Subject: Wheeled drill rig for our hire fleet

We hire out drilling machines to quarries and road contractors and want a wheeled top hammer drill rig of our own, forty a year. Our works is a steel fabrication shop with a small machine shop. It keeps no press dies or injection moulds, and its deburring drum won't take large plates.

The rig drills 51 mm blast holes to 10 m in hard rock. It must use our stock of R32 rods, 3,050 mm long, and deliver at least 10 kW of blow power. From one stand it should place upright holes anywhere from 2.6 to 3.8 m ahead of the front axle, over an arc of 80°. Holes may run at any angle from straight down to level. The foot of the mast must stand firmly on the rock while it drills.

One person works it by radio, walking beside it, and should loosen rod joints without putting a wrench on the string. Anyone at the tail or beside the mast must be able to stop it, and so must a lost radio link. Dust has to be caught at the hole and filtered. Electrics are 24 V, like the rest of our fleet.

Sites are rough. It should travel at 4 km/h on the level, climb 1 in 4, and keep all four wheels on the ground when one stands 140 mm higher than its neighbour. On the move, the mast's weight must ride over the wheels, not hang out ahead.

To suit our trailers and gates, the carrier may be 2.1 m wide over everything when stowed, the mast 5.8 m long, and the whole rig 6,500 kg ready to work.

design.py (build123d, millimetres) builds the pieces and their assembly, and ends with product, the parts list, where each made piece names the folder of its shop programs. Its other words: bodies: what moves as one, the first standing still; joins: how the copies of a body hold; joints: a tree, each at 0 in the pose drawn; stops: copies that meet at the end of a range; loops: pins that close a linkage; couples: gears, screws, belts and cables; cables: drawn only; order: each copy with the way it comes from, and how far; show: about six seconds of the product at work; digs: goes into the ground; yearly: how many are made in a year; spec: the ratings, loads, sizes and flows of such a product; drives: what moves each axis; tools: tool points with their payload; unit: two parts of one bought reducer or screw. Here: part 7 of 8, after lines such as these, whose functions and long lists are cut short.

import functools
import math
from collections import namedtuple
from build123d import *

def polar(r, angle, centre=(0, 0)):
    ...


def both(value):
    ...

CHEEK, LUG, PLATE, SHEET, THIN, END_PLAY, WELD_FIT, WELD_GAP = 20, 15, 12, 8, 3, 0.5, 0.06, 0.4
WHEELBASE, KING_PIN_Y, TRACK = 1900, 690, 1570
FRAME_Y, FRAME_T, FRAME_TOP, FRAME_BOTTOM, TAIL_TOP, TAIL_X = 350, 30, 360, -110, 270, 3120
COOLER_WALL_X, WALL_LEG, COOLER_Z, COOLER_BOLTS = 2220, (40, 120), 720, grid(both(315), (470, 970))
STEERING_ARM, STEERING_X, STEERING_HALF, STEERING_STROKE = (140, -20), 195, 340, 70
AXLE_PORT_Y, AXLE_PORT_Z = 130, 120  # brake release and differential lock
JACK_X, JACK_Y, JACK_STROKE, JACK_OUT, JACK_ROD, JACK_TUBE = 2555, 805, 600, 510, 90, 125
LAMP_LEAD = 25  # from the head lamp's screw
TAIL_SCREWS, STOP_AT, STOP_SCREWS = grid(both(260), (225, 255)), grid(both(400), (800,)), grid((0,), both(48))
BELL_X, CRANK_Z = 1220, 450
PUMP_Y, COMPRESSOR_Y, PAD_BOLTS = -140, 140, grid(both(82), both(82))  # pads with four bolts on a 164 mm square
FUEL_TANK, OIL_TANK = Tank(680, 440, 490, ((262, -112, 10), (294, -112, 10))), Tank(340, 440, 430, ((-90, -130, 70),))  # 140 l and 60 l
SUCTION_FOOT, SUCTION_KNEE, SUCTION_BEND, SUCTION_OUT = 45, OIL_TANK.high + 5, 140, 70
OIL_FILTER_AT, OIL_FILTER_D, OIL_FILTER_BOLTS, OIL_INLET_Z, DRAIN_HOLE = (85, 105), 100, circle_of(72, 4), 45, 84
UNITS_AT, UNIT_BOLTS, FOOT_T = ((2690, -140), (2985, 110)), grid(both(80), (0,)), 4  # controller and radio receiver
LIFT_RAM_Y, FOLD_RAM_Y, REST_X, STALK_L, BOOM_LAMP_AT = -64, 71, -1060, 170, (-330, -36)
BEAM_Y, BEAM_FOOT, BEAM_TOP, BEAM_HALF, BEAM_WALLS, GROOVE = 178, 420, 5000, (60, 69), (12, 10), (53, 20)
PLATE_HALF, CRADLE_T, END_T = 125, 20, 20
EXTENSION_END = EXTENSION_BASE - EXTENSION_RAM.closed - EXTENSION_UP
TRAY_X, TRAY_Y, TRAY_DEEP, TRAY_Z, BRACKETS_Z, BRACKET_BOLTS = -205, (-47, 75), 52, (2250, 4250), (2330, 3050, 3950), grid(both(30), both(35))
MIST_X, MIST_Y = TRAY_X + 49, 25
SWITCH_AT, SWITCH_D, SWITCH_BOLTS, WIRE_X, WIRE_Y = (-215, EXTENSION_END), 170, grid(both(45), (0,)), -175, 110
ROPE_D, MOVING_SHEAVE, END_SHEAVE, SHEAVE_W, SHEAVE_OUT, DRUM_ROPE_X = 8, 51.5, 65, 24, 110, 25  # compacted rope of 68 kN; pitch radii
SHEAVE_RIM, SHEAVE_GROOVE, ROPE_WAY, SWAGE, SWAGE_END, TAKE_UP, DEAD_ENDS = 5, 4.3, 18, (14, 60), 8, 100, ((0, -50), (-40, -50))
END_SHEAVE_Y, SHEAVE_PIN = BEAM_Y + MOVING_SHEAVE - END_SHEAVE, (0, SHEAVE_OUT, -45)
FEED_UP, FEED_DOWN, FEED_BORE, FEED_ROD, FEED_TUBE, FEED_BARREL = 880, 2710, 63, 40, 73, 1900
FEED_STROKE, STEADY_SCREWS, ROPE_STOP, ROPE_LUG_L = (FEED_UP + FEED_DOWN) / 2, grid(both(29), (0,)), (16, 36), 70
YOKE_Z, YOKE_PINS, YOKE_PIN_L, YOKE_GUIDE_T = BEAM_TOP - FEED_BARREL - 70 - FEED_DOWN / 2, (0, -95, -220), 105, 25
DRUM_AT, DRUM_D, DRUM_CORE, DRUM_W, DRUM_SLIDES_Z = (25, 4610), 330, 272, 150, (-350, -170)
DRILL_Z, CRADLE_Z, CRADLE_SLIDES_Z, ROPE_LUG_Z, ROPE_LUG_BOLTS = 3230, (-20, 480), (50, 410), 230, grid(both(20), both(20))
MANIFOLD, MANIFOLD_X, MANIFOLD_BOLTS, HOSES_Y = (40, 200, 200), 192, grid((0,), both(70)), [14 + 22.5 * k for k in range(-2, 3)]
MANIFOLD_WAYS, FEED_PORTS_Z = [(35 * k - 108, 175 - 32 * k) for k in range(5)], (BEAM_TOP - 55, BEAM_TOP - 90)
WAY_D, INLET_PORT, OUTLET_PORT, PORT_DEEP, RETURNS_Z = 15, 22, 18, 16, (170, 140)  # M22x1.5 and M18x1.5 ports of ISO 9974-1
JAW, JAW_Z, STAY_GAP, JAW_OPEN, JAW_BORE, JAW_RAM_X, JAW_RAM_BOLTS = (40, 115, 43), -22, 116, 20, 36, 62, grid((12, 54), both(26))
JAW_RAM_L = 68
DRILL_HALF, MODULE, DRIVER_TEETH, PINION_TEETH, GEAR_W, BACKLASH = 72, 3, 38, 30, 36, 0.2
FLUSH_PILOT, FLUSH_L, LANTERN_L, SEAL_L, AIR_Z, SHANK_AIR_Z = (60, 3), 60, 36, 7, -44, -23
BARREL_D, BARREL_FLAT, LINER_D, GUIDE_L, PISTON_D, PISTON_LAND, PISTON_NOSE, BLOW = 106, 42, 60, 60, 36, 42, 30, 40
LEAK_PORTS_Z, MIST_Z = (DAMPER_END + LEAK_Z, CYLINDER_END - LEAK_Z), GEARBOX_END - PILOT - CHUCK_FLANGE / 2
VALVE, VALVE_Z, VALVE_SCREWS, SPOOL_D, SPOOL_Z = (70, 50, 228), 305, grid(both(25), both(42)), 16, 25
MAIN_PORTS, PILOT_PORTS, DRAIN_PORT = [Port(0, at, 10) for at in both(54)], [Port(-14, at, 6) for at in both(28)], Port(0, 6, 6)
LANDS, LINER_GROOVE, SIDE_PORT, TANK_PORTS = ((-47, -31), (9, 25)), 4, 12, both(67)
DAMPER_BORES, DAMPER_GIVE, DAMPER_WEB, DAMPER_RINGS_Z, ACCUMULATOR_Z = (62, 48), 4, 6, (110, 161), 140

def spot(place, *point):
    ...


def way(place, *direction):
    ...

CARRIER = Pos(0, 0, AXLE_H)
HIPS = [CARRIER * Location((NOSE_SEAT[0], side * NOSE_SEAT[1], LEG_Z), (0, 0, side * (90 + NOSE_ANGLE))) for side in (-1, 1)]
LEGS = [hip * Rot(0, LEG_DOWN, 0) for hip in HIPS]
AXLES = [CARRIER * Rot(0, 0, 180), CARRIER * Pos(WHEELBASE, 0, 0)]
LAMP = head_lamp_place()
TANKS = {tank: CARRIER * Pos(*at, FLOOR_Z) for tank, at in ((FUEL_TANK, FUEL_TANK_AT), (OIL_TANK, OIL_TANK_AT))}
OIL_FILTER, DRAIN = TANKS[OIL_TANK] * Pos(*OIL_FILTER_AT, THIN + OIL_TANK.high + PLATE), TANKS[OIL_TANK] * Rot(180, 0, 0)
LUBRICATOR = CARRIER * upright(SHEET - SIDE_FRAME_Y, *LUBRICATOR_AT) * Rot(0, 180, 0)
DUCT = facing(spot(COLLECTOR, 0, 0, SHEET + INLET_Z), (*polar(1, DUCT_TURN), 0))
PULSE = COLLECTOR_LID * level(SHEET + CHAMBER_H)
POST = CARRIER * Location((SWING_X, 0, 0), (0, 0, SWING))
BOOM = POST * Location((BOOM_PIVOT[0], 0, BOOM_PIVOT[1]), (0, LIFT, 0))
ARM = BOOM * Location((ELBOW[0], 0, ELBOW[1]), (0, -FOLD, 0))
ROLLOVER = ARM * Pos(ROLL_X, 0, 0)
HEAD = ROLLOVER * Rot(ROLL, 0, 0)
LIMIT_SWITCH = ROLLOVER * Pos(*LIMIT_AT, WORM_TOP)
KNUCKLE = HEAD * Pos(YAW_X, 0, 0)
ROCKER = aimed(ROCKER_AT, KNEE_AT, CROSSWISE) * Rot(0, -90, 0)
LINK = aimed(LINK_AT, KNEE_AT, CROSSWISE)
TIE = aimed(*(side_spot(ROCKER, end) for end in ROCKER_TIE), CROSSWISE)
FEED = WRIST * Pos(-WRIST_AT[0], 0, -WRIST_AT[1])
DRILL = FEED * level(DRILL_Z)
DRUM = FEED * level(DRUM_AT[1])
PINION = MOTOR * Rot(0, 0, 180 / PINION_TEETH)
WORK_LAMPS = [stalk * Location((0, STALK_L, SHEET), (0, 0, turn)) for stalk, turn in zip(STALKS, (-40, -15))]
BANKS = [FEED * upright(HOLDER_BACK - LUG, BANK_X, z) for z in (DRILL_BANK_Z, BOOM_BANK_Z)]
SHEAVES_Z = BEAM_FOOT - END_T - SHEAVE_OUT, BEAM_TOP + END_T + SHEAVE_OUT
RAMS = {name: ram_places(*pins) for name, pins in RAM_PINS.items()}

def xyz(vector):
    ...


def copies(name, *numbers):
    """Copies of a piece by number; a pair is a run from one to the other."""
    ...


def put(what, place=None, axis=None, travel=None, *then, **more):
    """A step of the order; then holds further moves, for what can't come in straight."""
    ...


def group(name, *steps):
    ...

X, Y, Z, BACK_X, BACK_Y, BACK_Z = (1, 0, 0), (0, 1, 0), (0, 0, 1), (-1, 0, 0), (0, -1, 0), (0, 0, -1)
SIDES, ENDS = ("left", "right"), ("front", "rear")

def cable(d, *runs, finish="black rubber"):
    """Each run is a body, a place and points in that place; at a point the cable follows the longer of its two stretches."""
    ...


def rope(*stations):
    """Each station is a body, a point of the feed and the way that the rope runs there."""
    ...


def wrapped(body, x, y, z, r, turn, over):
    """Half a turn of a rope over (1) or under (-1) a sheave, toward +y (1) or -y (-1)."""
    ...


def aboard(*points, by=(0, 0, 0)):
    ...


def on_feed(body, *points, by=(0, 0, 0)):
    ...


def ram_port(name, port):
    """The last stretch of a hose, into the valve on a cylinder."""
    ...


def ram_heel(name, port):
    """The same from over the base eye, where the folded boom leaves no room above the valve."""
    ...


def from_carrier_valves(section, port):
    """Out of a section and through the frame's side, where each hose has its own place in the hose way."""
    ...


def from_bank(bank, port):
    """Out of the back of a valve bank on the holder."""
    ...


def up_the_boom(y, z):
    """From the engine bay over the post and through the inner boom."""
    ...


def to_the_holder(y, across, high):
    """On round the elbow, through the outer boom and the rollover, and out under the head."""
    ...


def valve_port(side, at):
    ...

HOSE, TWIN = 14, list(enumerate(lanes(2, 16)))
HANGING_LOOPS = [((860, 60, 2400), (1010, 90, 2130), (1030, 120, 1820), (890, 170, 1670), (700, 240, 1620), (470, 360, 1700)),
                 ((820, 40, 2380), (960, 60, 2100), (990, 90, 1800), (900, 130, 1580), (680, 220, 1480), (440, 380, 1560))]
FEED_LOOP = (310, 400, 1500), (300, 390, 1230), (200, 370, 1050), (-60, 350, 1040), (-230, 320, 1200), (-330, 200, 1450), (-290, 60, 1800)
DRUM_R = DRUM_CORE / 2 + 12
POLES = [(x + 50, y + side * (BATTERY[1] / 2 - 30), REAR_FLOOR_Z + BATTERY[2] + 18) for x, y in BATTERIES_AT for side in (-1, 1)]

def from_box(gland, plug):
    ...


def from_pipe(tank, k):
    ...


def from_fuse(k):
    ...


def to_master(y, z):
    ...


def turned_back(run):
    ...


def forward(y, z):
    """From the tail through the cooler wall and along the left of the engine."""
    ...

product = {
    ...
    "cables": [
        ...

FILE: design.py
        *[cable(16, ("cradle", DRILL, (MANIFOLD_X, DRILL_HALF - MANIFOLD[1], z), (MANIFOLD_X - 5, -175, z + 10), *rest)) for (_, z), rest in zip(MANIFOLD_WAYS, (
            ((160, -175, 275), (95, -85, 302), valve_port(1, 0)), ((140, -185, 205), (85, -90, 238), valve_port(1, TANK_PORTS[0])),
            ((140, -205, 145), (140, -110, 190), (145, -30, 193)), ((125, -225, 130), (120, -130, 222), (145, -30, 222)), ((120, -195, 5), (15, -115, AIR_Z), (0, -42, AIR_Z))))],
        cable(16, ("cradle", DRILL, (MANIFOLD_X - MANIFOLD[0] / 2, MANIFOLD_WAYS[1][0], RETURNS_Z[0]), (115, -73, 185), (108, -62, 270), (120, -55, 340), (85, -67, 372), valve_port(1, TANK_PORTS[1]))),
        cable(8, ("cradle", DRILL, (MANIFOLD_X - MANIFOLD[0] / 2, MANIFOLD_WAYS[1][0], RETURNS_Z[1]), (135, -68, 140), (88, -56, 165), (80, -46, 262), (100, -12, 305), (BARREL_D / 2, 0, VALVE_Z + DRAIN_PORT.at))),
        cable(8, ("cradle", DRILL, (-BARREL_D / 2, 0, LEAK_PORTS_Z[0]), (-82, 12, 215), (-85, 15, 300), (-80, 0, LEAK_PORTS_Z[1]), (-78, -62, 445), (0, -88, 455), (85, -45, 420), (100, -12, 305))),
        cable(8, ("cradle", DRILL, (-BARREL_D / 2, 0, LEAK_PORTS_Z[1]), (-80, 0, LEAK_PORTS_Z[1]))),
        cable(12, ("cradle", DRILL, valve_port(-1, 0), (-80, -67, 292), (-105, -35, 215), (-92, 0, 150), (-BARREL_D / 2, 0, ACCUMULATOR_Z))),
        rope(*(("beam", (DEAD_ENDS[0][0], BEAM_Y + DEAD_ENDS[0][1], BEAM_FOOT + z), Z) for z in (SWAGE_END, SWAGE[1])), *wrapped("yoke", 0, BEAM_Y, YOKE_Z + YOKE_PINS[2], MOVING_SHEAVE, 1, 1), *wrapped("beam", 0, END_SHEAVE_Y, SHEAVES_Z[0], END_SHEAVE, -1, -1),
             *(("cradle", (0, END_SHEAVE_Y - END_SHEAVE, DRILL_Z + ROPE_LUG_Z + z), Z) for z in both((ROPE_LUG_L + ROPE_STOP[1]) / 2)), *wrapped("beam", 0, END_SHEAVE_Y, SHEAVES_Z[1], END_SHEAVE, 1, 1),
             *wrapped("yoke", 0, BEAM_Y, YOKE_Z + YOKE_PINS[1], MOVING_SHEAVE, -1, -1), *(("beam", (DEAD_ENDS[1][0], BEAM_Y + DEAD_ENDS[1][1], BEAM_TOP - TAKE_UP - z), Z) for z in (SWAGE[1], SWAGE_END))),
        rope(("yoke", (DRUM_ROPE_X, BEAM_Y + MOVING_SHEAVE, YOKE_Z + 35), Z), *wrapped("beam", DRUM_ROPE_X, END_SHEAVE_Y, SHEAVES_Z[1], END_SHEAVE, -1, 1),
             ("drum carriage", (DRUM_ROPE_X, END_SHEAVE_Y - END_SHEAVE, DRUM_AT[1] + 46), BACK_Z)),
        cable(4, on_feed("beam", (WIRE_X, WIRE_Y, EXTENSION_END - 75), (WIRE_X, WIRE_Y, BEAM_FOOT - END_T)), finish="#c0281e plastic"),
        # From the holder's banks to the feed cylinder, the jaws, the extension, the tilt and the feed swing
        *[cable(12, from_bank(0, 7 + k), on_feed("holder", *FEED_LOOP[:3], by=(-25, y, 25)), on_feed("beam", *FEED_LOOP[3:], (-242, 30, 2200), (-242, 30, 4300), by=(0, y, 0)),
                on_feed("beam", (-215, 130 + y, 4750), (-130, BEAM_Y, z), (-FEED_TUBE / 2, BEAM_Y, z))) for (k, y), z in zip(TWIN, FEED_PORTS_Z)],
        *[cable(10, from_bank(1, k), on_feed("holder", (230, 400, 1150), (150, 410, 1000), by=(0, y, 0)), on_feed("beam", (-40, 400, 990), (-170, 350, 1130), (-175, 290, 1290), (-135, 225, 1300), by=(0, y, y)),
                on_feed("beam", (-105, 195, 1200), (-80, BEAM_Y, 1000), (-80, BEAM_Y, 560), (-110, 190, 450), (-150, 160, 385), by=(0, y, 0)),
                on_feed("beam", (-185, 70, 374), (-170, 8, 378), (-JAW_RAM_X - JAW_RAM_L, 0, 378), by=(0, 0, y))) for k, y in TWIN],
        *[cable(10, on_feed("beam", (JAW_RAM_X + 31, -36, 378), (96, -78, 378), (0, -110, 378), (-96, -78, 378), (-JAW_RAM_X - 31, -36, 378), by=(0, 0, y))) for _, y in TWIN],
        *[cable(12, from_bank(1, 2 + k), on_feed("holder", (100, 385, 1450), (-130, 370, 1900), (-290, 300, 2450), by=(0, 0, 3 * y)),
                ("extension barrel", RAMS["extension"][0], (105 + 2 * y, -90, 40), (105 + 2 * y, -22, 47))) for k, y in TWIN],
        *[cable(12, from_bank(1, 4 + k), on_feed("holder", (360, 320, 1450), (480, 120, 1680), by=(0, 0, 2 * y)), ram_port("tilt", k)) for k, y in TWIN],
        *[cable(12, from_bank(1, 6 + k), on_feed("holder", (420, 370, 1600), (640, 330, 1900), (720, 340, 2250), by=(2 * y, 0, 0)), ram_port("feed swing", k)) for k, y in TWIN],
        # From the carrier's bank, two hoses a section
        *[cable(HOSE, from_carrier_valves(section, k), aboard((660, -120, 270), by=(0, y, 0)), *up_the_boom(lane + y, 24), *rest(k, y)) for k, y in TWIN for section, lane, rest in (
            (0, -36, lambda k, y: (("boom", BOOM * Pos(0, LIFT_RAM_Y + y, 0), (-1985, 14, -90), (-1980, 0, -235)), ram_heel("lift", k))),
            (1, 0, lambda k, y: (("boom", BOOM * Pos(0, FOLD_RAM_Y + y, 0), (-1945, -45, -55)), ram_heel("fold", k))),
            (2, 36, lambda k, y: (("boom", BOOM * Pos(0, 105 + y, 0), (-2060, -15, -60)), ("arm", ARM * Pos(0, 105 + y, 0), (85, 0, 30), (0, 0, 90), (-400, 0, 40), (-900, 10, 30), (-1100, 75, 0)),
                                 ("arm", ROLLOVER * Pos(0, 0, 2 * y), (190, 240, -130), (120, 262, -330), (40, 262, -360)))))],

        *[cable(HOSE, from_carrier_valves(3, k), aboard((700, -215, 265), (480, -215, 265), (0, -200, 265), (-330, -110, 270), by=(0, y, 0)), ram_port("swing", k)) for k, y in TWIN],
        *[cable(HOSE, from_carrier_valves(4, k), aboard((700, -215, 215), (480, -215, 215), (0, -180, 200), (-STEERING_X + 15, -150, 130), (-STEERING_X, -150, 45), by=(0, y, 0))) for k, y in TWIN],
        *[cable(HOSE, from_carrier_valves(5 + n, k), aboard((690, side * 195, 240), (480, side * 215, 240), (0, side * 235, 190), (-420, side * 140, 130), (-610, side * 110, 60), (-720, side * 110, 62),
                                                            (-830, side * 190, 220), (-760, side * 400, 380), by=(0, y, 0)), ram_port(f"{name} leg", k)) for n, (side, name) in enumerate(zip((-1, 1), SIDES)) for k, y in TWIN],
        *[cable(HOSE, from_carrier_valves(7, k), aboard((950, -230, 175), (1950, -200, 180), (WHEELBASE + STEERING_X - 15, -150, 130), (WHEELBASE + STEERING_X, -150, 45), by=(0, y, 0))) for k, y in TWIN],
        *[cable(HOSE, from_carrier_valves(8 + n, k), aboard((900, side * 160, 165), (1200, side * 270, 190), (2150, side * 270, 190), (2300, side * 280, 330), (2310, side * 300, 620), (2400, side * 600, 770),
                                                            (JACK_X - 15, side * (JACK_Y - 30), 810), (JACK_X, side * JACK_Y, 720), by=(y, y, 0))) for n, side in enumerate((-1, 1)) for k, y in TWIN],
        # Brake release and differential lock, to each axle
        *[cable(10, from_carrier_valves(10 + n, 0), aboard((700, -215, 190), (480, -215, 190), (250, -195, 172), by=(0, y, 0)), aboard((70, side * AXLE_PORT_Y, 172), (0, side * AXLE_PORT_Y, AXLE_PORT_Z))) for (n, y), side in zip(TWIN, both(1))],
        *[cable(10, from_carrier_valves(10 + n, 1), aboard((950, -200, 140), (1500, -170, 150), by=(0, y, 0)), ("rear axle", AXLES[1], (-90, side * AXLE_PORT_Y, 168), (0, side * AXLE_PORT_Y, AXLE_PORT_Z))) for (n, y), side in zip(TWIN, both(1))],
        # Air for the filters' pulse valves and for the lubricator, and the oil mist to the drill
        cable(12, aboard((750, 240, 720), (850, 310, 760), (1300, 310, 800), (1700, 395, 780), (2150, 400, 722), (2300, 400, 722), (2430, 410, 850), (2530, 415, 995)), ("carrier", PULSE, (-140, 0, 40), (-90, 0, 36))),
        cable(8, aboard((750, 40, 720), (760, -200, 740), (790, -560, 520)), ("carrier", LUBRICATOR, (0, -145, 220), (0, -145, 160))),
        cable(8, ("carrier", LUBRICATOR, (30, -145, 130), (75, -140, 150)), aboard((620, -480, 520), (620, 0, 590), (500, 34, 620)), *to_the_holder(34, 34, 8)[1:], on_feed("holder", *HANGING_LOOPS[1], by=(-35, 25, 30)),
              on_feed("holder", *FEED_LOOP[:3], by=(-15, MIST_Y, 15)), on_feed("beam", *FEED_LOOP[3:], by=(15, MIST_Y, 15)), on_feed("beam", *((MIST_X, MIST_Y, z) for z in (TRAY_Z[0] - 200, TRAY_Z[0] - 10, TRAY_Z[0] + 200, TRAY_Z[1] - 50))),
              ("drum carriage", DRUM, *((u, 55, v) for u, v in (polar(DRUM_R, angle, (DRUM_AT[0], 0)) for angle in (170, 130, 90, 50, 10)))),
              ("cradle", DRILL, (165, 40, 600), (130, -70, 470), (70, -135, 330), (60, -135, 130), (15, -120, MIST_Z), (0, -DRILL_HALF, MIST_Z))),
        # Power pack: suction, supply and return of the bank, cooler to filter, travel, fans, fuel and cooling water
        cable(82, ("carrier", TANKS[OIL_TANK] * Pos(*OIL_TANK.pipes[0][:2], THIN + SUCTION_KNEE + SUCTION_BEND), (0, SUCTION_BEND + SUCTION_OUT, 0), (0, SUCTION_BEND + SUCTION_OUT + 30, 0)), aboard((1050, -258, 500), (1050, -228, 500))),
        cable(24, aboard((840, -222, 450), (840, -330, 460), (780, -420, 380), (730, -460, 200), (728, -465, 108))),
        cable(24, aboard((728, -760, 108), (760, -720, 270), (860, -590, 520), (1040, -470, 630), (1220, -390, 615), (1420, -335, 555), (1750, -318, 545), (2030, -300, 540), (2110, -275, 540))),
        cable(38, aboard((2110, -272, 665), (2020, -315, 660), (1780, -345, 645), (1560, -420, 590), (1440, -495, 480)), ("carrier", OIL_FILTER, (120, 0, OIL_INLET_Z), (85, 0, OIL_INLET_Z))),
        *[cable(24, aboard((1000, PUMP_Y, 360), (970, PUMP_Y + 10, 290), (750, -30, 250), (560, 0, 115), (470, 0, 130), (430, 0, 85), by=(0, 2 * y, 0))) for _, y in TWIN],
        *[cable(16, aboard((715, PUMP_Y, 515), (750, -150, 610), (1200, -250, 640), (1850, -230, 620), (2010, -130, 690), (2020, -55, COOLER_Z), by=(2 * y, 0, 0))) for _, y in TWIN],
        *[cable(16, aboard((665, PUMP_Y, 515), (700, -110, 690), (1150, -20, 760), (1300, 260, 790), (1700, 390, 760), (2150, 400, 700), (2300, 400, 700), (2430, 310, 705), (2540, 180, 710), (2720, 110, 740), (2880, 190, 860), (2945, 235, 895), by=(0, 1.2 * y, 0))) for _, y in TWIN],
        *[cable(14, from_pipe(FUEL_TANK, k), aboard((1310, 460, 600), (1430, 330, 570), (1540, 285, 540), (1560, 237, 540), by=(y, 0, 0))) for k, y in TWIN],
        *[cable(45, aboard((x, y, z), (1990, y * 1.9, z + up), (2110, y * 2.6, z + 1.4 * up))) for x, y, z, up in ((1930, 90, 820, 110), (1950, -100, 340, 85))],
        # Batteries, starter and alternator
        cable(14, aboard(POLES[1], (2630, -330, 545), (2700, -470, 560), (2770, -605, 545), POLES[2])),
        cable(14, from_fuse(0), forward(14, -14), aboard((1600, -330, 540), (1580, -240, 485)), finish="#c0281e rubber"),
        cable(14, aboard(POLES[0], (2625, -610, 560), (2760, -540, 610), (2960, -430, 612)), to_master(-9, 10)),
        cable(14, aboard((1720, -150, 450), (1720, -280, 500)), turned_back(forward(-8, -16)), aboard((2950, -370, 606)), to_master(10, 6)),
        cable(8, aboard((1790, 215, 620), (1700, 260, 700), (1400, 150, 900), (1300, -100, 800), (1350, -200, 540), (1400, -190, 500)), finish="#c0281e rubber"),
        cable(5, from_box(7, "battery"), turned_back(from_fuse(1)), finish="#c0281e rubber"),
        cable(5, from_box(7, "battery"), aboard((2890, -200, 590), (2980, -370, 585)), to_master(0, -14)),
        # Harness: controller, receiver, stop buttons, engine, carrier's bank and lamps
        cable(10, from_box(5, "permanent"), aboard((2790, -255, 570), (2720, -275, 400), (2695, -262, 315), (UNITS_AT[0][0], UNITS_AT[0][1] - 85, 305))),
        cable(8, from_box(6, "permanent"), aboard((2880, -90, 570), (2960, -45, 420), (2982, -20, 315), (UNITS_AT[1][0], UNITS_AT[1][1] - 85, 305))),
        *[cable(6, from_box(3, "stop loop"), aboard((2900, -150, 640), (3060, y, z - 30), (TAIL_X + FRAME_T - 30, y, z), (TAIL_X + FRAME_T + SHEET, y, z))) for y, z in STOP_AT],
        cable(10, from_box(1, "switched"), forward(0, 16), aboard((1500, -300, 640), (1480, -150, 620))),
        cable(8, from_box(2, "switched"), forward(14, 6), aboard((1300, -430, 620), (900, -560, 480), (690, -600, 200), (680, -594, 54))),
        *[cable(6, from_box(4, "permanent"), forward(0, 0), aboard((1200, -300, 700), (750, side * 520, 800 + side * 60), (550, side * 620, 720)),
                aboard(*((x, side * y, z) for x, z, y in (spot(LAMP, 0, LAMP_LEAD, deep) for deep in (-90, -30, 0))))) for side in (-1, 1)],
        cable(6, from_box(4, "permanent"), forward(-8, 12), aboard((1200, -280, 680), (680, 5, 655), (500, 62, 640)), ("post", POST, (150, 62, 790)), ("boom", BOOM, (130, 62, 75), (0, 62, 85), (-110, 30, 130), (-250, 0, 135)), ("boom", WORK_LAMPS[0], (85, -30, 50), (70, 22, 60), (32, 22, 60))),
        cable(6, ("holder", BANKS[0], (0, 198, 0), (0, 205, -50)), on_feed("holder", (215, 370, 2400), (225, 340, 2620)), ("holder", WORK_LAMPS[1], (85, -30, 40), (70, 22, 60), (32, 22, 60))),
        cable(8, ("holder", BANKS[1], (20, 160, 0), (15, 190, -70)), on_feed("holder", (225, 365, 1710)), ("holder", BANKS[0], (0, -225, -70), (0, -200, 0))),
        # The stop loop goes on to the receiver's stop relay and, up the boom, to the trip switch; then the pumps, the pulse valves and the rollover's limit switch
        cable(6, from_box(3, "stop loop"), aboard((2870, -110, 590), (2950, -55, 430), (2965, -25, 318), (UNITS_AT[1][0] - 20, UNITS_AT[1][1] - 85, 305))),
        cable(6, from_box(3, "stop loop"), forward(-20, 10), aboard((1200, -305, 680), (680, 0, 665), (500, 54, 625)), *to_the_holder(54, 12, 34)[1:], on_feed("holder", *HANGING_LOOPS[1], by=(-20, 30, 35)),
              on_feed("holder", (300, 410, 1450), (230, 425, 1120), (90, 425, 940)), on_feed("beam", (-50, 330, 800), (-130, 220, 800), (-205, 135, 920), (SWITCH_AT[0], 120, EXTENSION_END - SWITCH_D / 2))),
        cable(6, from_box(2, "switched"), forward(22, 0), aboard((1300, -340, 660), (1100, -270, 600), (BELL_X - 182, PUMP_Y - 65, CRANK_Z + 128))),
        cable(6, from_box(2, "switched"), forward(20, 16), aboard((1300, -350, 675), (800, -340, 600), (668, -310, 480), (BELL_X - 552, PUMP_Y - 125, CRANK_Z))),
        cable(6, from_box(2, "switched"), aboard((2850, -60, 700), (2800, 130, 900), (2720, 300, 1000)), ("carrier", PULSE, (-68, -70, 50), (-68, -28, 50))),
        cable(6, from_box(4, "permanent"), forward(8, 22), aboard((1200, -270, 690), (680, 15, 675), (500, 54, 650)), *up_the_boom(54, 14)[1:], ("boom", BOOM, (-2060, 90, -60)),
              ("arm", ARM * Pos(0, 88, 0), (85, 0, 30), (0, 0, 90), (-400, 0, 60), (-1100, 0, 85)), ("arm", LIMIT_SWITCH, (140, -25, 20), (46, 0, 35))),
    ],
    "order": [
        put(["Belly plate-1"]),
        put(["Left frame side-1"], CARRIER, Z, 50),
        put(["Right frame side-1"], CARRIER, Z, 500),
        put(["Cross plate-1"], CARRIER, X, 2650),
        group("nose",
            put(["Nose plate-1"]),
            put(["Swing lug-1"], CARRIER, Z, 50),
            put(["Swing lug-2"], CARRIER, Y, 150),
            put(["Tow lug-1"], CARRIER, BACK_X, 50),
        ),
        put(["@nose"], CARRIER, BACK_X, 200),
        put(copies("Axle pad", 1, 2), CARRIER, Y, 800),
        put(copies("Axle hanger", 1, 2), CARRIER, Z, 300),
        put(copies("Engine pad", (1, 4)), CARRIER, Z, 150),
        put(["Deck-1"], CARRIER, Z, 50),
        put(["Tail plate-1"], CARRIER, X, 50),
        put(["Jack beam-1"], CARRIER, BACK_Y, 1150),
        put(["Jack pad-1"], CARRIER, BACK_Y, 50),
        put(["Jack pad-2"], CARRIER, Y, 50),
        put(copies("Cover stay", 1, 2), CARRIER, Z, 300),
        put(["Leg lug-1"], HIPS[0], X, 350),
        put(["Leg lug-2"], HIPS[0], Y, 3500),
        put(["Leg lug-3"], HIPS[1], BACK_Y, 3500),
        put(["Leg lug-4"], HIPS[1], X, 350),
        put(copies("Floor rib", (1, 4)), CARRIER, X, 2500),
        put(["Left floor-1"], CARRIER, Z, 450),
        put(["Right floor-1"], CARRIER, Z, 450),
        put(["Side frame-1"], CARRIER, BACK_Y, 50),
        put(["Side frame-2"], CARRIER, Y, 50),
        put(["Front mudguard-1"], CARRIER, BACK_Y, 600),
        put(["Front mudguard-2"], CARRIER, Y, 600),
        put(["Rear mudguard-1"], CARRIER, BACK_Y, 600),
        put(["Rear mudguard-2"], CARRIER, Y, 600),
        put(["Cooler wall-1"], CARRIER, Z, 400),
        put(["Rear floor-1"], CARRIER, Z, 1050),
        put(["Battery tray-1"], CARRIER, Z, 1050),
        put(["Cap stay-1"], CARRIER, Y, 950),
        put(["Swing barrel-1", "Swing piston rod-1"], path=[(110, 0, 0), (0, 0, -800)]),
        put(["Swing ring-1", "Swing race-1"], CARRIER, Z, 900),
        put(copies("Ring bolt", (1, 12)), CARRIER, Z, 950),
        group("post",
            put(["Post base-1"]),
            put(["Post stub-1"], POST, Y, 300),
            put(copies("Swing lever", 1, 2), POST, Y, 250),
            put(["Post cheek-1"], POST, BACK_Y, 150),
            put(["Post web-1"], POST, X, 200),
            put(["Post cheek-2"], POST, Y, 150),
        ),
        put(["@post"], path=[(0, 0, 0.2), xyz(way(POST, 0, -78, 0)), xyz(way(POST, 0, 0, 1200))]),
        put(copies("Post bolt", (1, 12)), CARRIER, Z, 900),
        put(["Eye pin 40-3"], CARRIER, BACK_Z, 500),
        put(["Keeper screw-18"], CARRIER, BACK_Z, 400),
        put(["Grease nipple-18"], CARRIER, BACK_Z, 400),
        put(["Eye pin 40-4"], CARRIER, BACK_Z, 500),
        put(["Keeper screw-19"], CARRIER, BACK_Z, 400),
        put(["Grease nipple-19"], CARRIER, BACK_Z, 400),
        group("left leg",
            put(["Leg tube-1"]),
            put(["Leg boss 40-1"], HIPS[0], BACK_Y, 150),
            put(["Leg cheek-1"], HIPS[0], BACK_Y, 50),
            put(["Leg cheek-2"], HIPS[0], Y, 50),
            put(["Bush 40-1"], HIPS[0], BACK_Y, 100),
            put(["Bush 40-2"], HIPS[0], Y, 50),
        ),
        put(["@left leg"], LEGS[0], X, 200),
        put(["Leg pin 40-1"], HIPS[0], BACK_Y, 500),
        put(["Keeper screw-10"], HIPS[0], BACK_Y, 350),
        put(["Grease nipple-10"], HIPS[0], BACK_Y, 350),
        group("left foot",
            put(["Foot plate-1"]),
            put(["Foot lug-1"], HIPS[0], BACK_Y, 100),
            put(["Foot lug-2"], HIPS[0], Y, 100),
        ),
        put(["@left foot"], HIPS[0], X, 300),
        put(["Leg pin 40-5"], HIPS[0], BACK_Y, 500),
        put(["Keeper screw-14"], HIPS[0], BACK_Y, 350),
        put(["Grease nipple-14"], HIPS[0], BACK_Y, 350),
        put(["Leg barrel-1", "Leg piston rod-1"], RAMS["left leg"][0], Z, 600),
        put(["Leg pin 40-3"], HIPS[0], BACK_Y, 500),
        put(["Keeper screw-12"], HIPS[0], BACK_Y, 350),
        put(["Grease nipple-12"], HIPS[0], BACK_Y, 350),
        put(["Eye pin 40-1"], HIPS[0], BACK_Y, 500),
        put(["Keeper screw-16"], HIPS[0], BACK_Y, 350),
        put(["Grease nipple-16"], HIPS[0], BACK_Y, 350),
        group("right leg",
            put(["Leg tube-2"]),
            put(["Leg boss 40-2"], HIPS[1], BACK_Y, 150),
            put(["Leg cheek-3"], HIPS[1], BACK_Y, 50),
            put(["Leg cheek-4"], HIPS[1], Y, 50),
            put(["Bush 40-3"], HIPS[1], BACK_Y, 50),
            put(["Bush 40-4"], HIPS[1], Y, 100),
        ),
        put(["@right leg"], LEGS[1], X, 200),
        put(["Leg pin 40-2"], HIPS[1], BACK_Y, 172, (X, 1350)),
        put(["Keeper screw-11"], HIPS[1], BACK_Y, 30, (X, 1350)),
        put(["Grease nipple-11"], HIPS[1], BACK_Y, 19, (X, 1350)),
        group("right foot",
            put(["Foot plate-2"]),
            put(["Foot lug-3"], HIPS[1], BACK_Y, 100),
            put(["Foot lug-4"], HIPS[1], Y, 100),
        ),
        put(["@right foot"], HIPS[1], X, 300),
        put(["Leg pin 40-6"], HIPS[1], BACK_Y, 3700),
        put(["Keeper screw-15"], HIPS[1], BACK_Y, 3550),
        put(["Grease nipple-15"], HIPS[1], BACK_Y, 3550),
        put(["Leg barrel-2", "Leg piston rod-2"], RAMS["right leg"][0], Z, 600),
        put(["Leg pin 40-4"], HIPS[1], BACK_Y, 172, (X, 1450)),
        put(["Keeper screw-13"], HIPS[1], BACK_Y, 30, (X, 1450)),
        put(["Grease nipple-13"], HIPS[1], BACK_Y, 19, (X, 1450)),
        put(["Eye pin 40-2"], HIPS[1], BACK_Y, 3700),
        put(["Keeper screw-17"], HIPS[1], BACK_Y, 3550),
        put(["Grease nipple-17"], HIPS[1], BACK_Y, 3550),
        group("front axle",
            put(["Front axle-1", "Axle shaft-1", "Front pinion-1", "Steering rod-1", *copies("Tie rod", 1, 2), *copies("Swivel", 1, 2), *copies("Hub", 1, 2)]),
            put(["Travel motor-1", "Travel rotor-1"], CARRIER, Z, 300),
            put(copies("Travel motor bolt", 1, 2), CARRIER, X, 55, (Y, 1050)),
            put(copies("Travel motor bolt", 3, 4), CARRIER, X, 55, (Y, 900)),
        ),
        put(["@front axle"], CARRIER, BACK_Z, 800),
        put(copies("Axle bolt", (1, 8)), CARRIER, BACK_Z, 750),
        put(["Rear axle-1", "Axle shaft-2", "Rear pinion-1", "Steering rod-2", *copies("Tie rod", 3, 4), *copies("Swivel", 3, 4), *copies("Hub", 3, 4), *copies("Trunnion block", 1, 2)], CARRIER, BACK_Z, 800),
        put(copies("Trunnion bolt", (1, 4)), CARRIER, BACK_Z, 750),
        put(["Cardan shaft-1"], CARRIER, Z, 1350),
        put(copies("Cardan bolt", 1, 2), CARRIER, X, 35, (Z, 1300)),
        put(copies("Cardan bolt", 3, 4), CARRIER, X, 27, (BACK_Z, 600)),
        put(copies("Cardan bolt", 5, 6), CARRIER, BACK_X, 35, (Z, 1300)),
        put(["Cardan bolt-7"], CARRIER, BACK_X, 27, (BACK_Y, 60), (Z, 1350)),
        put(["Cardan bolt-8"], CARRIER, BACK_X, 27, (Y, 60), (Z, 1350)),
        put(["Jack barrel-1", "Jack rod-1"], CARRIER, BACK_Z, 1350),
        put(["Jack barrel-2", "Jack rod-2"], CARRIER, BACK_Z, 1350),
        put(copies("Jack bolt", 1, 2), CARRIER, Y, 53, (X, 600)),
        put(copies("Jack bolt", 3, 4), CARRIER, Y, 53, (X, 700)),
        put(copies("Jack bolt", 5, 6), CARRIER, BACK_Y, 53, (X, 700)),
        put(copies("Jack bolt", 7, 8), CARRIER, BACK_Y, 53, (X, 600)),
        put(copies("Grommet", 1, 2), CARRIER, X, 950),
        put(["Cooler-1"], CARRIER, Z, 900),
        put(copies("Cooler bolt", (1, 4)), CARRIER, BACK_X, 3400),
        put(copies("Engine mount", (1, 4)), CARRIER, Z, 1050),
        group("power pack",
            put(["Engine-1", "Air cleaner-1", "Silencer-1"]),
            put(["Pumps-1"], CARRIER, Z, 1050),
            put(["Compressor-1"], CARRIER, Z, 1050),
            put(copies("Pump bolt", 1, 2), CARRIER, BACK_X, 55, (Y, 550)),
            put(copies("Pump bolt", 3, 4), CARRIER, BACK_X, 55, (Y, 400)),
            put(copies("Pump bolt", 5, 6), CARRIER, BACK_X, 55, (Y, 300)),
            put(copies("Pump bolt", 7, 8), CARRIER, BACK_X, 55, (Y, 150)),
        ),
        put(["@power pack"], CARRIER, Z, 1100),
        put(copies("Engine nut", 1, 2), CARRIER, Z, 1050),
        put(["Engine nut-3"], CARRIER, Z, 71, (BACK_Y, 1500)),
        put(["Engine nut-4"], CARRIER, Z, 71, (Y, 1500)),
        group("fuel tank",
            put(["Fuel tank bottom-1"]),
            put(["Fuel tank shell-1"], CARRIER, X, 700),
            put(["Fuel tank end-1"], CARRIER, BACK_X, 50),
            put(["Fuel tank end-2"], CARRIER, X, 50),
            put(copies("Fuel pipe", 1, 2), CARRIER, Z, 550),
            put(["Filler neck-1"], CARRIER, Z, 50),
            put(["Filler cap-1"], CARRIER, Z, 50),
        ),
        put(["@fuel tank"], CARRIER, Z, 1450),
        group("oil tank",
            put(["Oil tank bottom-1"]),
            put(["Oil tank shell-1"], CARRIER, X, 400),
            put(["Oil tank end-1"], CARRIER, BACK_X, 50),
            put(["Oil tank end-2"], CARRIER, X, 50),
            put(["Suction pipe-1"], CARRIER, Z, 450),
            put(["Filter ring-1"], CARRIER, Z, 250),
            put(["Filler neck-3"], CARRIER, BACK_Z, 50),
            put(["Drain plug-1"], CARRIER, BACK_Z, 50),
            put(["Oil filter-1"], CARRIER, Z, 600),
            put(copies("Oil filter bolt", (1, 4)), CARRIER, Z, 250),
            put(["Filler neck-2"], CARRIER, Z, 50),
            put(["Filler cap-2"], CARRIER, Z, 50),
        ),
        put(["@oil tank"], CARRIER, Z, 1450),
        put(copies("Tank bolt", (1, 8)), CARRIER, Z, 1450),
        put(["Carrier valves-1"], CARRIER, Z, 1450),
        put(copies("Carrier valve bolt", (1, 4)), CARRIER, Z, 1450),
        put(["Lubricator-1"], CARRIER, Z, 1200),
        put(["Lubricator bolt-1"], LUBRICATOR, Z, 25, (BACK_X, 100), (Y, 1200)),
        put(["Lubricator bolt-2"], LUBRICATOR, Z, 25, (Y, 900)),
        group("collector",
            put(["Collector ring-1"]),
            put(["Collector casing-1"], CARRIER, Z, 50),
            put(["Hopper-1"], CARRIER, Z, 700),
            put(["Inlet stub-1"], DUCT, Z, 100),
            put(["Collector ring-2"], CARRIER, Z, 50),
        ),
        put(["@collector"], CARRIER, Z, 1100),
        put(["Collector bolt-1"], CARRIER, Z, 25, (X, 300)),
        put(["Collector bolt-2"], CARRIER, Z, 18, (Y, 60), (X, 600)),
        put(["Collector bolt-3"], CARRIER, Z, 18, (BACK_X, 60), (Z, 1100)),
        put(["Collector bolt-4"], CARRIER, Z, 25, (X, 300)),
        put(["Duct sleeve-1"], DUCT, Z, 300),
        put(["Cyclone-1"], path=[xyz(way(DUCT, 0, 0, 45)), (0, 0, 1100)]),
        put(["Cyclone bolt-1"], CARRIER, Z, 25, (BACK_Y, 1750)),
        put(["Cyclone bolt-2"], CARRIER, Z, 25, (X, 750)),
        put(["Dust flap-1"], CARRIER, Y, 1300),
        put(["Dust flap-2"], CARRIER, BACK_X, 40, (BACK_Z, 900)),
        put(copies("Flap washer", 1, 2), CARRIER, Y, 1300),
        put(copies("Flap washer", 3, 4), CARRIER, BACK_Z, 900),
        put(copies("Flap screw", (1, 4)), CARRIER, BACK_Z, 900),
        put(["Controller-1"], CARRIER, Z, 1100),
        put(["Receiver-1"], CARRIER, Z, 1100),
        put(copies("Unit bolt", (1, 4)), CARRIER, Z, 1100),
        group("collector lid",
            put(["Collector lid-1"]),
            put(copies("Filter", 1, 2), CARRIER, Y, 350),
            put(copies("Filter bolt", 1, 2), CARRIER, BACK_Z, 21, (X, 400)),
            put(copies("Filter bolt", 3, 4), CARRIER, BACK_Z, 21, (X, 200)),
            put(["Dust fan-1"], CARRIER, Z, 50),
            put(copies("Fan bolt", 1, 2), CARRIER, Z, 200),
            put(["Pulse valves-1"], CARRIER, Z, 150),
            put(copies("Pulse valve bolt", 1, 2), CARRIER, Z, 150),
        ),
        put(["@collector lid"], CARRIER, Z, 1050),
        put(copies("Collector lid bolt", (1, 4)), CARRIER, Z, 600),
        put(["Battery-1"], CARRIER, Z, 1100),
        put(["Battery-2"], CARRIER, Z, 1100),
        put(["Battery clamp-1"], CARRIER, Z, 950),
        put(copies("Battery bolt", 1, 2), CARRIER, Z, 1150),
        put(["Terminal fuses-1"], CARRIER, Z, 950),
        put(["Control box-1"], CARRIER, Z, 1100),
        put(copies("Box bolt", (1, 4)), CARRIER, Z, 1100),
        put(["Stop board-1"], CARRIER, Z, 1100),
        put(copies("Board screw", (1, 4)), CARRIER, Z, 1100),
        put(["Control box lid-1"], CARRIER, Z, 1000),
        put(copies("Box lid screw", (1, 4)), CARRIER, Z, 1000),
        put(["Rim-1", "Tyre-1"], CARRIER, BACK_Y, 1100),
        put(["Rim-2", "Tyre-2"], CARRIER, Y, 1100),
        put(["Rim-3", "Tyre-3"], CARRIER, BACK_Y, 1100),
        put(["Rim-4", "Tyre-4"], CARRIER, Y, 1100),
        put(copies("Wheel nut", (1, 8)), CARRIER, BACK_Y, 900),
        put(copies("Wheel nut", (9, 16)), CARRIER, Y, 900),
        put(copies("Wheel nut", (17, 24)), CARRIER, BACK_Y, 900),
        put(copies("Wheel nut", (25, 32)), CARRIER, Y, 900),
        group("link",
            put(["Narrow boss 50-1"]),
            put(["Link plate-1"], POST, BACK_Y, 100),
            put(["Link plate-2"], POST, Y, 100),
            put(["Wide boss 50-1"], POST, BACK_Y, 250),
            put(["Bush 50-1"], POST, BACK_Y, 100),
            put(["Bush 50-2"], POST, Y, 100),
            put(["Bush 50-3"], POST, BACK_Y, 100),
            put(["Bush 50-4"], POST, Y, 100),
        ),
        put(["@link"], LINK, X, 1050),
        put(["Narrow pin 50-1"], POST, BACK_Y, 1650),
        put(["Keeper screw-7"], POST, BACK_Y, 1450),
        put(["Grease nipple-7"], POST, BACK_Y, 1450),
        group("inner boom",
            put(["Boom tube-1"]),
            put(["Root plate-1"], POST, BACK_Y, 50),
            put(["Root plate-2"], POST, Y, 50),
            put(["Narrow boss 60-1"], POST, BACK_Y, 200),
            put(["Wide boss 60-2"], POST, BACK_Y, 250),
            put(copies("Elbow saddle", 1, 2), BOOM, BACK_X, 300),
            put(copies("Elbow web", 1, 2), POST, BACK_Y, 100),
            put(copies("Elbow web", 3, 4), POST, Y, 100),
            put(["Elbow cheek-1"], POST, BACK_Y, 50),
            put(["Elbow cheek-2"], POST, Y, 50),
            put(["Elbow back-1"], BOOM, Z, 300),
            put(["Boom rest-1"], BOOM, Z, 500),
            put(copies("Hose guide", 1, 2), BOOM, Z, 150),
            put(["Lamp stalk-1"], POST, BACK_Y, 200),
            put(["Bush 60-3"], POST, BACK_Y, 150),
            put(["Bush 60-4"], POST, Y, 100),
            put(["Bush 60-5"], POST, BACK_Y, 200),
            put(["Bush 60-6"], POST, Y, 150),
            put(["Work lamp-1"], POST, BACK_Y, 150),
            put(["Work lamp screw-1"], POST, Y, 250),
        ),
        put(["@inner boom"], BOOM, BACK_X, 250),
        put(["Narrow pin 60-1"], POST, BACK_Y, 1650),
        put(["Keeper screw-5"], POST, BACK_Y, 1450),
        put(["Grease nipple-5"], POST, BACK_Y, 1450),
        group("rocker",
            put(["Rocker plate-1"]),
            put(["Rocker tie-1"], TIE, Z, 700),
            put(["Rocker plate-2"], POST, Y, 50),
            put(["Rod spacer-1"], ROCKER, Z, 500),
        ),
        put(["@rocker"], ROCKER, BACK_X, 1550),
        put(["Wide pin 60-2"], POST, BACK_Y, 1700),
        put(["Keeper screw-4"], POST, BACK_Y, 1400),
        put(["Grease nipple-4"], POST, BACK_Y, 1400),
        put(["Wide pin 50-1"], POST, BACK_Y, 1700),
        put(["Keeper screw-6"], POST, BACK_Y, 1400),
        put(["Grease nipple-6"], POST, BACK_Y, 1400),
        put(["Lift barrel-1", "Lift piston rod-1"], RAMS["lift"][0], Z, 1650),
        put(["Wide pin 70-2"], POST, BACK_Y, 1700),
        put(["Keeper screw-2"], POST, BACK_Y, 1400),
        put(["Grease nipple-2"], POST, BACK_Y, 1400),
        put(["Fold barrel-1", "Fold piston rod-1"], RAMS["fold"][0], X, 1500),
        put(["Wide pin 70-1"], POST, BACK_Y, 1700),
        put(["Keeper screw-1"], POST, BACK_Y, 1400),
        put(["Grease nipple-1"], POST, BACK_Y, 1400),
        group("outer boom",
            put(["Arm tube-1"]),
            put(["Root plate-3"], POST, BACK_Y, 50),
            put(["Root plate-4"], POST, Y, 50),
            put(["Wide boss 60-1"], POST, BACK_Y, 250),
            put(["Arm flange-1"], ARM, BACK_X, 50),
            put(["Fold saddle-1"], POST, Y, 250),
            put(copies("Fold gusset", 1, 2), POST, Y, 150),
            put(["Fold lug-1"], POST, BACK_Y, 200),
            put(["Fold lug-2"], POST, Y, 100),
            put(copies("Hose guide", (3, 5)), ARM, Z, 150),
            put(["Bush 60-1"], POST, BACK_Y, 150),
            put(["Bush 60-2"], POST, Y, 100),
        ),
        put(["@outer boom"], ARM, BACK_X, 1650),
        put(["Wide pin 60-1"], POST, BACK_Y, 1700),
        put(["Keeper screw-3"], POST, BACK_Y, 1400),
        put(["Grease nipple-3"], POST, BACK_Y, 1400),
        put(["Eye pin 40-5"], POST, BACK_Y, 1700),
        put(["Keeper screw-20"], POST, BACK_Y, 1600),
        put(["Grease nipple-20"], POST, BACK_Y, 1550),
        put(["Rollover housing-1", "Rollover wheel-1"], ARM, Z, 650),
        put(["Rollover bolt-1"], ARM, X, 64, (Y, 1850)),
        put(["Rollover bolt-2"], ARM, X, 4700),
        put(["Rollover bolt-3"], ARM, X, 64, (Y, 2050)),
        put(["Rollover bolt-4"], ARM, X, 64, (Z, 200)),
        put(["Rollover bolt-5"], ARM, X, 64, (Z, 300)),
        put(["Rollover bolt-6"], ARM, X, 64, (Y, 2050)),
        put(["Rollover bolt-7"], ARM, X, 64, (Y, 1950)),
        put(["Rollover bolt-8"], ARM, X, 64, (Y, 1850)),
        put(["Limit switch-1"], ARM, Z, 150),
        put(copies("Limit switch screw", 1, 2), ARM, Z, 150),
        group("head",
            put(["Head bottom-1"]),
            put(["Head web-1"], HEAD, BACK_Y, 100),
            put(["Head web-2"], HEAD, Y, 100),
            put(["Head top-1"], HEAD, Z, 50),
            put(["Narrow boss 50-2"], HEAD, Z, 200),
            put(["Head flange-1"], ARM, X, 50),
            put(["Head gusset-1"], HEAD, BACK_Y, 200),
            put(["Yaw lug-1"], HEAD, Y, 200),
            put(["Yaw lug-2"], HEAD, BACK_Y, 450),
            put(copies("Head wing", 1, 2), HEAD, Y, 300),
            put(["Yaw post-1"], HEAD, Y, 100),
            put(["Bush 50-5"], HEAD, Z, 150),
            put(["Bush 50-6"], HEAD, BACK_Z, 250),
        ),
        put(["@head"], HEAD, Z, 500),
        put(copies("Head bolt", (1, 8)), ARM, BACK_X, 550),
        put(["Feed swing barrel-1", "Feed swing piston rod-1"], HEAD, BACK_X, 700),
        put(["Eye pin 40-6"], HEAD, BACK_Z, 4750),
        put(["Keeper screw-21"], HEAD, BACK_Z, 4600),
        put(["Grease nipple-21"], HEAD, BACK_Z, 4600),
        group("knuckle",
            put(["Knuckle bottom-1"]),
            put(["Knuckle side-1"], HEAD, BACK_Y, 50),
            put(["Knuckle side-2"], HEAD, Y, 100),
            put(["Knuckle top-1"], HEAD, Z, 50),
            put(["Narrow boss 50-3"], HEAD, BACK_Y, 200),
            put(["Tilt lug-1"], HEAD, BACK_Y, 50),
            put(["Tilt lug-2"], HEAD, Y, 150),
            put(["Yaw lever-1"], HEAD, Y, 100),
            put(["Yaw web-1"], HEAD, Y, 150),
            put(["Lug tie-1"], HEAD, X, 150),
            put(["Bush 50-7"], HEAD, BACK_Y, 100),
            put(["Bush 50-8"], HEAD, Y, 150),
        ),
        put(["@knuckle"], ARM, BACK_X, 150),
        put(["Narrow pin 50-2"], HEAD, Z, 400),
        put(["Keeper screw-8"], HEAD, Z, 150),
        put(["Grease nipple-8"], HEAD, Z, 150),
        put(["Eye pin 40-7"], HEAD, BACK_Z, 4750),
        put(["Keeper screw-22"], HEAD, BACK_Z, 4600),
        put(["Grease nipple-22"], HEAD, BACK_Z, 4600),
        group("holder",
            put(["Holder base-1"]),
            put(copies("Holder rib", 1, 2), FEED, X, 250),
            put(copies("Holder arm", (1, 3)), FEED, Z, 1300),
            put(["Holder side-1"], FEED, X, 50),
            put(["Holder cheek-1"], HEAD, BACK_Y, 50),
            put(["Holder cheek-2"], HEAD, Y, 300),
            put(copies("Holder gusset", (1, 3)), FEED, X, 250),
            put(["Holder end-1"], FEED, X, 250),
            put(["Extension lug-1"], FEED, X, 650),
            put(["Extension lug-2"], FEED, BACK_X, 50),
            put(copies("Valve shelf", 1, 2), HEAD, Y, 150),
            put(["Lamp stalk-2"], HEAD, BACK_Y, 400),
            put(["Drill valves-1"], FEED, X, 400),
            put(copies("Valve bolt", 1, 2), HEAD, BACK_Y, 450),
            put(copies("Valve bolt", 3, 4), FEED, BACK_Y, 29, (X, 400)),
            put(["Work lamp-2"], HEAD, BACK_Y, 400),
            put(["Work lamp screw-2"], HEAD, Y, 150),
            put(["Tilt barrel-1", "Tilt piston rod-1"], FEED, X, 400),
            put(["Narrow pin 40-1"], HEAD, BACK_Y, 300),
            put(["Keeper screw-25"], HEAD, BACK_Y, 300),
            put(["Grease nipple-25"], HEAD, BACK_Y, 300),
        ),
        put(["@holder"], KNUCKLE, BACK_X, 300),
        put(["Narrow pin 50-3"], HEAD, BACK_Y, 1050),
        put(["Keeper screw-9"], HEAD, BACK_Y, 850),
        put(["Grease nipple-9"], HEAD, BACK_Y, 850),
        put(["Eye pin 40-8"], HEAD, BACK_Y, 1000),
        put(["Keeper screw-23"], HEAD, BACK_Y, 900),
        put(["Grease nipple-23"], HEAD, BACK_Y, 900),
        group("feed",
            put(["Feed beam-1"]),
            put(copies("Rail strip", (1, 4)), FEED, Z, 4600),
            put(copies("Rail strip", (5, 8)), FEED, Z, 3450),
            put(copies("Rail strip", (9, 12)), FEED, Z, 2300),
            put(copies("Rail strip", (13, 16)), FEED, Z, 1200),
            group("feed drive",
                put(["Feed barrel-1", "Feed piston rod-1"]),
                put(["Barrel steady-1"], HEAD, BACK_Y, 100),
                put(copies("Steady screw", 1, 2), FEED, BACK_Z, 1500),
                put(["Yoke pin-1"], FEED, X, 150),
                put(["Yoke plate-1"], FEED, X, 100),
                put(copies("Yoke pin", 2, 3), FEED, X, 150),
                group("return sheave",
                    put(["Moving sheave-1"]),
                    put(["Sheave bush-4"], FEED, X, 50),
                ),
                put(["@return sheave"], FEED, BACK_X, 100),
                group("pull sheave",
                    put(["Moving sheave-2"]),
                    put(["Sheave bush-5"], FEED, X, 50),
                ),
                put(["@pull sheave"], FEED, BACK_X, 100),
                put(copies("Yoke spacer", 1, 2), FEED, BACK_X, 100),
                put(["Yoke plate-2"], FEED, BACK_X, 100),
                put(copies("Yoke bolt", 1, 2), FEED, X, 150),
                put(copies("Yoke nut", 1, 2), FEED, BACK_X, 50),
                put(["Yoke guide-1"], FEED, X, 50),
                put(["Yoke guide-2"], FEED, BACK_X, 50),
            ),
            put(["@feed drive"], FEED, Z, 3600),
            group("top end",
                put(["Top plate-1"]),
                put(["Top sheave lug-1"], FEED, X, 100),
                put(["Top sheave lug-2"], FEED, BACK_X, 100),
                put(["Rope tensioner-1"], FEED, BACK_Z, 100),
                put(["Rope nut-2"], FEED, Z, 250),
                put(["Rope lock nut-2"], FEED, Z, 200),
            ),
            put(["@top end"], FEED, Z, 100),
            put(copies("End screw", (5, 8)), FEED, Z, 300),
            put(["Feed cylinder bolt-1"], FEED, Z, 300),
            group("top sheave",
                put(["End sheave-2"]),
                put(["Sheave bush-2"], FEED, X, 50),
            ),
            put(["@top sheave"], FEED, Z, 200),
            group("drum sheave",
                put(["End sheave-3"]),
                put(["Sheave bush-3"], FEED, X, 50),
            ),
            put(["@drum sheave"], FEED, Z, 200),
            put(["Small pin 30-3"], FEED, BACK_X, 150),
            put(["Keeper screw-28"], FEED, BACK_X, 100),
            put(["Grease nipple-28"], FEED, BACK_X, 100),
            group("foot end",
                put(["Foot end-1"]),
                put(["Foot sheave lug-1"], FEED, BACK_X, 200),
                put(["Foot sheave lug-2"], FEED, X, 150),
                put(["Foot stay-1"], HEAD, BACK_Y, 50),
                put(["Foot stay-2"], FEED, X, 250),
                put(["Hood plate-1"], HEAD, Y, 400),
                put(["Rope terminal-1"], FEED, Z, 100),
                put(["Rope nut-1"], FEED, BACK_Z, 250),
                put(["Rope lock nut-1"], FEED, BACK_Z, 250),
                group("near jaw",
                    put(["Jaw barrel-1", "Jaw piston rod-1"]),
                    put(["Jaw-1"], FEED, BACK_X, 50),
                ),
                put(["@near jaw"], FEED, X, 150),
                group("far jaw",
                    put(["Jaw barrel-2", "Jaw piston rod-2"]),
                    put(["Jaw-2"], FEED, X, 50),
                ),
                put(["@far jaw"], FEED, BACK_X, 250),
                put(copies("Jaw screw", 1, 2), FEED, BACK_Z, 73, (X, 250)),
                put(copies("Jaw screw", 3, 4), FEED, BACK_Z, 250),
                put(copies("Jaw screw", 5, 6), FEED, BACK_Z, 73, (X, 100)),
                put(copies("Jaw screw", 7, 8), FEED, BACK_Z, 250),
                group("suction hood",
                    put(["Suction hood-1"]),
                    put(["Spout-1"], FEED, X, 100),
                    put(["Sole-1"], HEAD, Y, 200),
                ),
                put(["@suction hood"], HEAD, Y, 350),
                put(["Hood screw-1"], FEED, BACK_Z, 35, (X, 200)),
                put(["Hood screw-2"], FEED, BACK_Z, 35, (Y, 250)),
                put(["Hood screw-3"], FEED, BACK_Z, 35, (BACK_X, 200)),
                put(["Hood screw-4"], FEED, BACK_Z, 35, (X, 200)),
            ),
            put(["@foot end"], FEED, BACK_Z, 100),
            put(copies("End screw", (1, 4)), FEED, BACK_Z, 500),
            group("foot sheave",
                put(["End sheave-1"]),
                put(["Sheave bush-1"], FEED, X, 50),
            ),
            put(["@foot sheave"], HEAD, Y, 200),
            put(["Sheave spacer-1"], HEAD, Y, 150),
            put(["Small pin 30-2"], FEED, BACK_X, 300),
            put(["Keeper screw-27"], FEED, BACK_X, 200),
            put(["Grease nipple-27"], FEED, BACK_X, 200),
            group("anchor",
                put(["Anchor plate-1"]),
                put(["Anchor arm-1"], HEAD, BACK_Y, 50),
                put(copies("Anchor lug", 1, 2), FEED, BACK_X, 150),
            ),
            put(["@anchor"], FEED, BACK_X, 150),
            put(copies("Anchor bolt", (1, 8)), FEED, BACK_X, 250),
            put(copies("Anchor dowel", 1, 2), FEED, BACK_X, 40, (Y, 150)),
            put(["Trip switch-1"], HEAD, BACK_Y, 250),
            put(copies("Switch screw", 1, 2), HEAD, BACK_Y, 300),
            group("cradle",
                put(["Cradle-1"]),
                put(["Rope lug-1"], HEAD, Y, 50),
                put(["Rope stop-1"], HEAD, Y, 50),
                put(["Rope stop-2"], HEAD, BACK_Y, 50),
                put(copies("Rope lug bolt", (1, 4)), HEAD, BACK_Y, 100),
                group("rock drill",
                    put(["Gear housing-1"]),
                    group("rotation motor",
                        put(["Rotation motor-1", "Rotation shaft-1"]),
                        put(["Key-1"], PINION, X, 100),
                    ),
                    put(["@rotation motor"], FEED, Z, 100),
                    put(copies("Motor screw", 1, 2), FEED, Z, 46, (X, 100)),
                    put(["Pinion-1"], FEED, BACK_Z, 100),
                    group("driver",
                        put(["Driver gear-1"]),
                        put(["Bearing outer ring-1", "Bearing inner ring-1"], FEED, BACK_Z, 50),
                        put(["Bearing outer ring-2", "Bearing inner ring-2"], FEED, Z, 50),
                    ),
                    put(["@driver"], FEED, BACK_Z, 100),
                    put(["Shank adapter-1"], FEED, Z, 450),
                    put(["Chuck bush-1"], FEED, Z, 100),
                    put(["Cover dowel-1", "Cover diamond pin-1"], FEED, BACK_Z, 50),
                    group("gear cover",
                          put(["Gear cover-1"]),
                          put(["Stop ring-1"], FEED, Z, 50),
                    ),
                    put(["@gear cover"], FEED, BACK_Z, 200),
                    put(copies("Gear cover screw", (1, 6)), FEED, BACK_Z, 250),
                    group("flushing head",
                        put(["Flushing head-1"]),
                        put(["Flushing seal-1"], FEED, Z, 100),
                        put(["Lantern ring-1"], FEED, Z, 50),
                        put(["Flushing seal-2"], FEED, Z, 50),
                    ),
                    put(["@flushing head"], FEED, BACK_Z, 200),
                    put(copies("Flushing screw", (1, 4)), FEED, BACK_Z, 200),
                    group("damper",
                        put(["Damper housing-1"]),
                        group("damping piston",
                            put(["Damping piston-1"]),
                            put(["Front damper O-ring-1"], FEED, Z, 100),
                            put(["Rear damper O-ring-1"], FEED, Z, 50),
                        ),
                        put(["@damping piston"], FEED, BACK_Z, 100),
                    ),
                    put(["@damper"], FEED, Z, 200),
                    group("percussion unit",
                        put(["Drill cylinder-1"]),
                        put(["Liner-1"], FEED, Z, 200),
                        put(["Impact piston-1"], FEED, Z, 350),
                        group("front guide",
                            put(["Piston guide-1"]),
                            put(["Piston seal-1"], FEED, BACK_Z, 50),
                            put(copies("Guide O-ring", 1, 2), FEED, Z, 100),
                        ),
                        put(["@front guide"], FEED, BACK_Z, 200),
                        group("rear guide",
                            put(["Piston guide-2"]),
                            put(["Piston seal-2"], FEED, Z, 50),
                            put(copies("Guide O-ring", 3, 4), FEED, Z, 100),
                        ),
                        put(["@rear guide"], FEED, Z, 100),
                        put(copies("Port O-ring", 1, 2), HEAD, BACK_Y, 50),
                        put(copies("Pilot O-ring", 1, 2), HEAD, BACK_Y, 50),
                        group("valve",
                            put(["Valve body-1"]),
                            put(["Spool-1"], FEED, Z, 250),
                            put(["Screw plug-1"], FEED, Z, 50),
                            put(["Screw plug-2"], FEED, BACK_Z, 50),
                        ),
                        put(["@valve"], HEAD, BACK_Y, 50),
                        put(copies("Valve screw", (1, 4)), HEAD, BACK_Y, 100),
                    ),
                    put(["@percussion unit"], FEED, Z, 200),
                    put(["Back head-1"], FEED, Z, 50),
                    put(copies("Side bolt", (1, 4)), FEED, Z, 450),
                    put(copies("Accumulator", 1, 2), HEAD, BACK_Y, 200),
                    put(["Grease nipple-29"], HEAD, BACK_Y, 150),
                    put(["Coupling sleeve-1"], FEED, BACK_Z, 100),
                ),
                put(["@rock drill"], HEAD, BACK_Y, 50),
                put(copies("Drill bolt", (1, 4)), HEAD, Y, 100),
            ),
            put(["@cradle"], HEAD, BACK_Y, 200),
            group("slide 5",
                put(["Slide block-5"]),
                put(["Slide pad-5"], FEED, X, 50),
            ),
            put(["@slide 5"], FEED, BACK_X, 250),
            put(copies("Slide bolt", 9, 10), HEAD, Y, 200),
            group("slide 6",
                put(["Slide block-6"]),
                put(["Slide pad-6"], FEED, BACK_X, 50),
            ),
            put(["@slide 6"], FEED, X, 200),
            put(copies("Slide bolt", 11, 12), HEAD, Y, 200),
            group("slide 7",
                put(["Slide block-7"]),
                put(["Slide pad-7"], FEED, X, 50),
            ),
            put(["@slide 7"], FEED, BACK_X, 250),
            put(copies("Slide bolt", 13, 14), HEAD, Y, 200),
            group("slide 8",
                put(["Slide block-8"]),
                put(["Slide pad-8"], FEED, BACK_X, 50),
            ),
            put(["@slide 8"], FEED, X, 200),
            put(copies("Slide bolt", 15, 16), HEAD, Y, 200),
            put(["Manifold-1"], FEED, Z, 2000),
            put(copies("Manifold bolt", 1, 2), HEAD, Y, 250),
            group("feed stop",
                put(["Bracket foot-4"]),
                put(["Feed stop-1"], FEED, Z, 100),
            ),
            put(["@feed stop"], FEED, X, 200),
            put(copies("Bracket bolt", (13, 16)), FEED, X, 200),
            group("hose drum",
                put(["Drum carriage-1"]),
                put(["Hose drum-1"], HEAD, BACK_Y, 50),
                put(["Drum axle-1"], HEAD, BACK_Y, 200),
                put(["Drum bolt-1"], HEAD, Y, 100),
            ),
            put(["@hose drum"], HEAD, BACK_Y, 300),

            group("slide 9",
                put(["Slide block-9"]),
                put(["Slide pad-9"], FEED, X, 50),
            ),
            put(["@slide 9"], FEED, BACK_X, 250),
            put(copies("Slide bolt", 17, 18), HEAD, Y, 200),
            group("slide 10",
                put(["Slide block-10"]),
                put(["Slide pad-10"], FEED, BACK_X, 50),
            ),
            put(["@slide 10"], FEED, X, 200),
            put(copies("Slide bolt", 19, 20), HEAD, Y, 200),
            group("slide 11",
                put(["Slide block-11"]),
                put(["Slide pad-11"], FEED, X, 50),
            ),
            put(["@slide 11"], FEED, BACK_X, 250),
            put(copies("Slide bolt", 21, 22), HEAD, Y, 200),
            group("slide 12",
                put(["Slide block-12"]),
                put(["Slide pad-12"], FEED, BACK_X, 50),
            ),
            put(["@slide 12"], FEED, X, 200),
            put(copies("Slide bolt", 23, 24), HEAD, Y, 200),
            group("hose tray",
                put(["Hose tray-1"]),
                put(["Bulkhead-1"], HEAD, Y, 150),
                put(copies("Tray bracket", (1, 3)), FEED, Z, 1950),
                put(copies("Bracket foot", (1, 3)), FEED, X, 50),
                put(["Tray stay-1"], HEAD, Y, 200),
                put(["Top guard-1"], FEED, X, 200),
            ),
            put(["@hose tray"], FEED, BACK_X, 500),
            put(copies("Guard screw", (1, 4)), FEED, Z, 50),
            put(copies("Bracket bolt", (1, 12)), FEED, BACK_X, 300),
        ),
        put(["@feed"], FEED, Z, 4250),
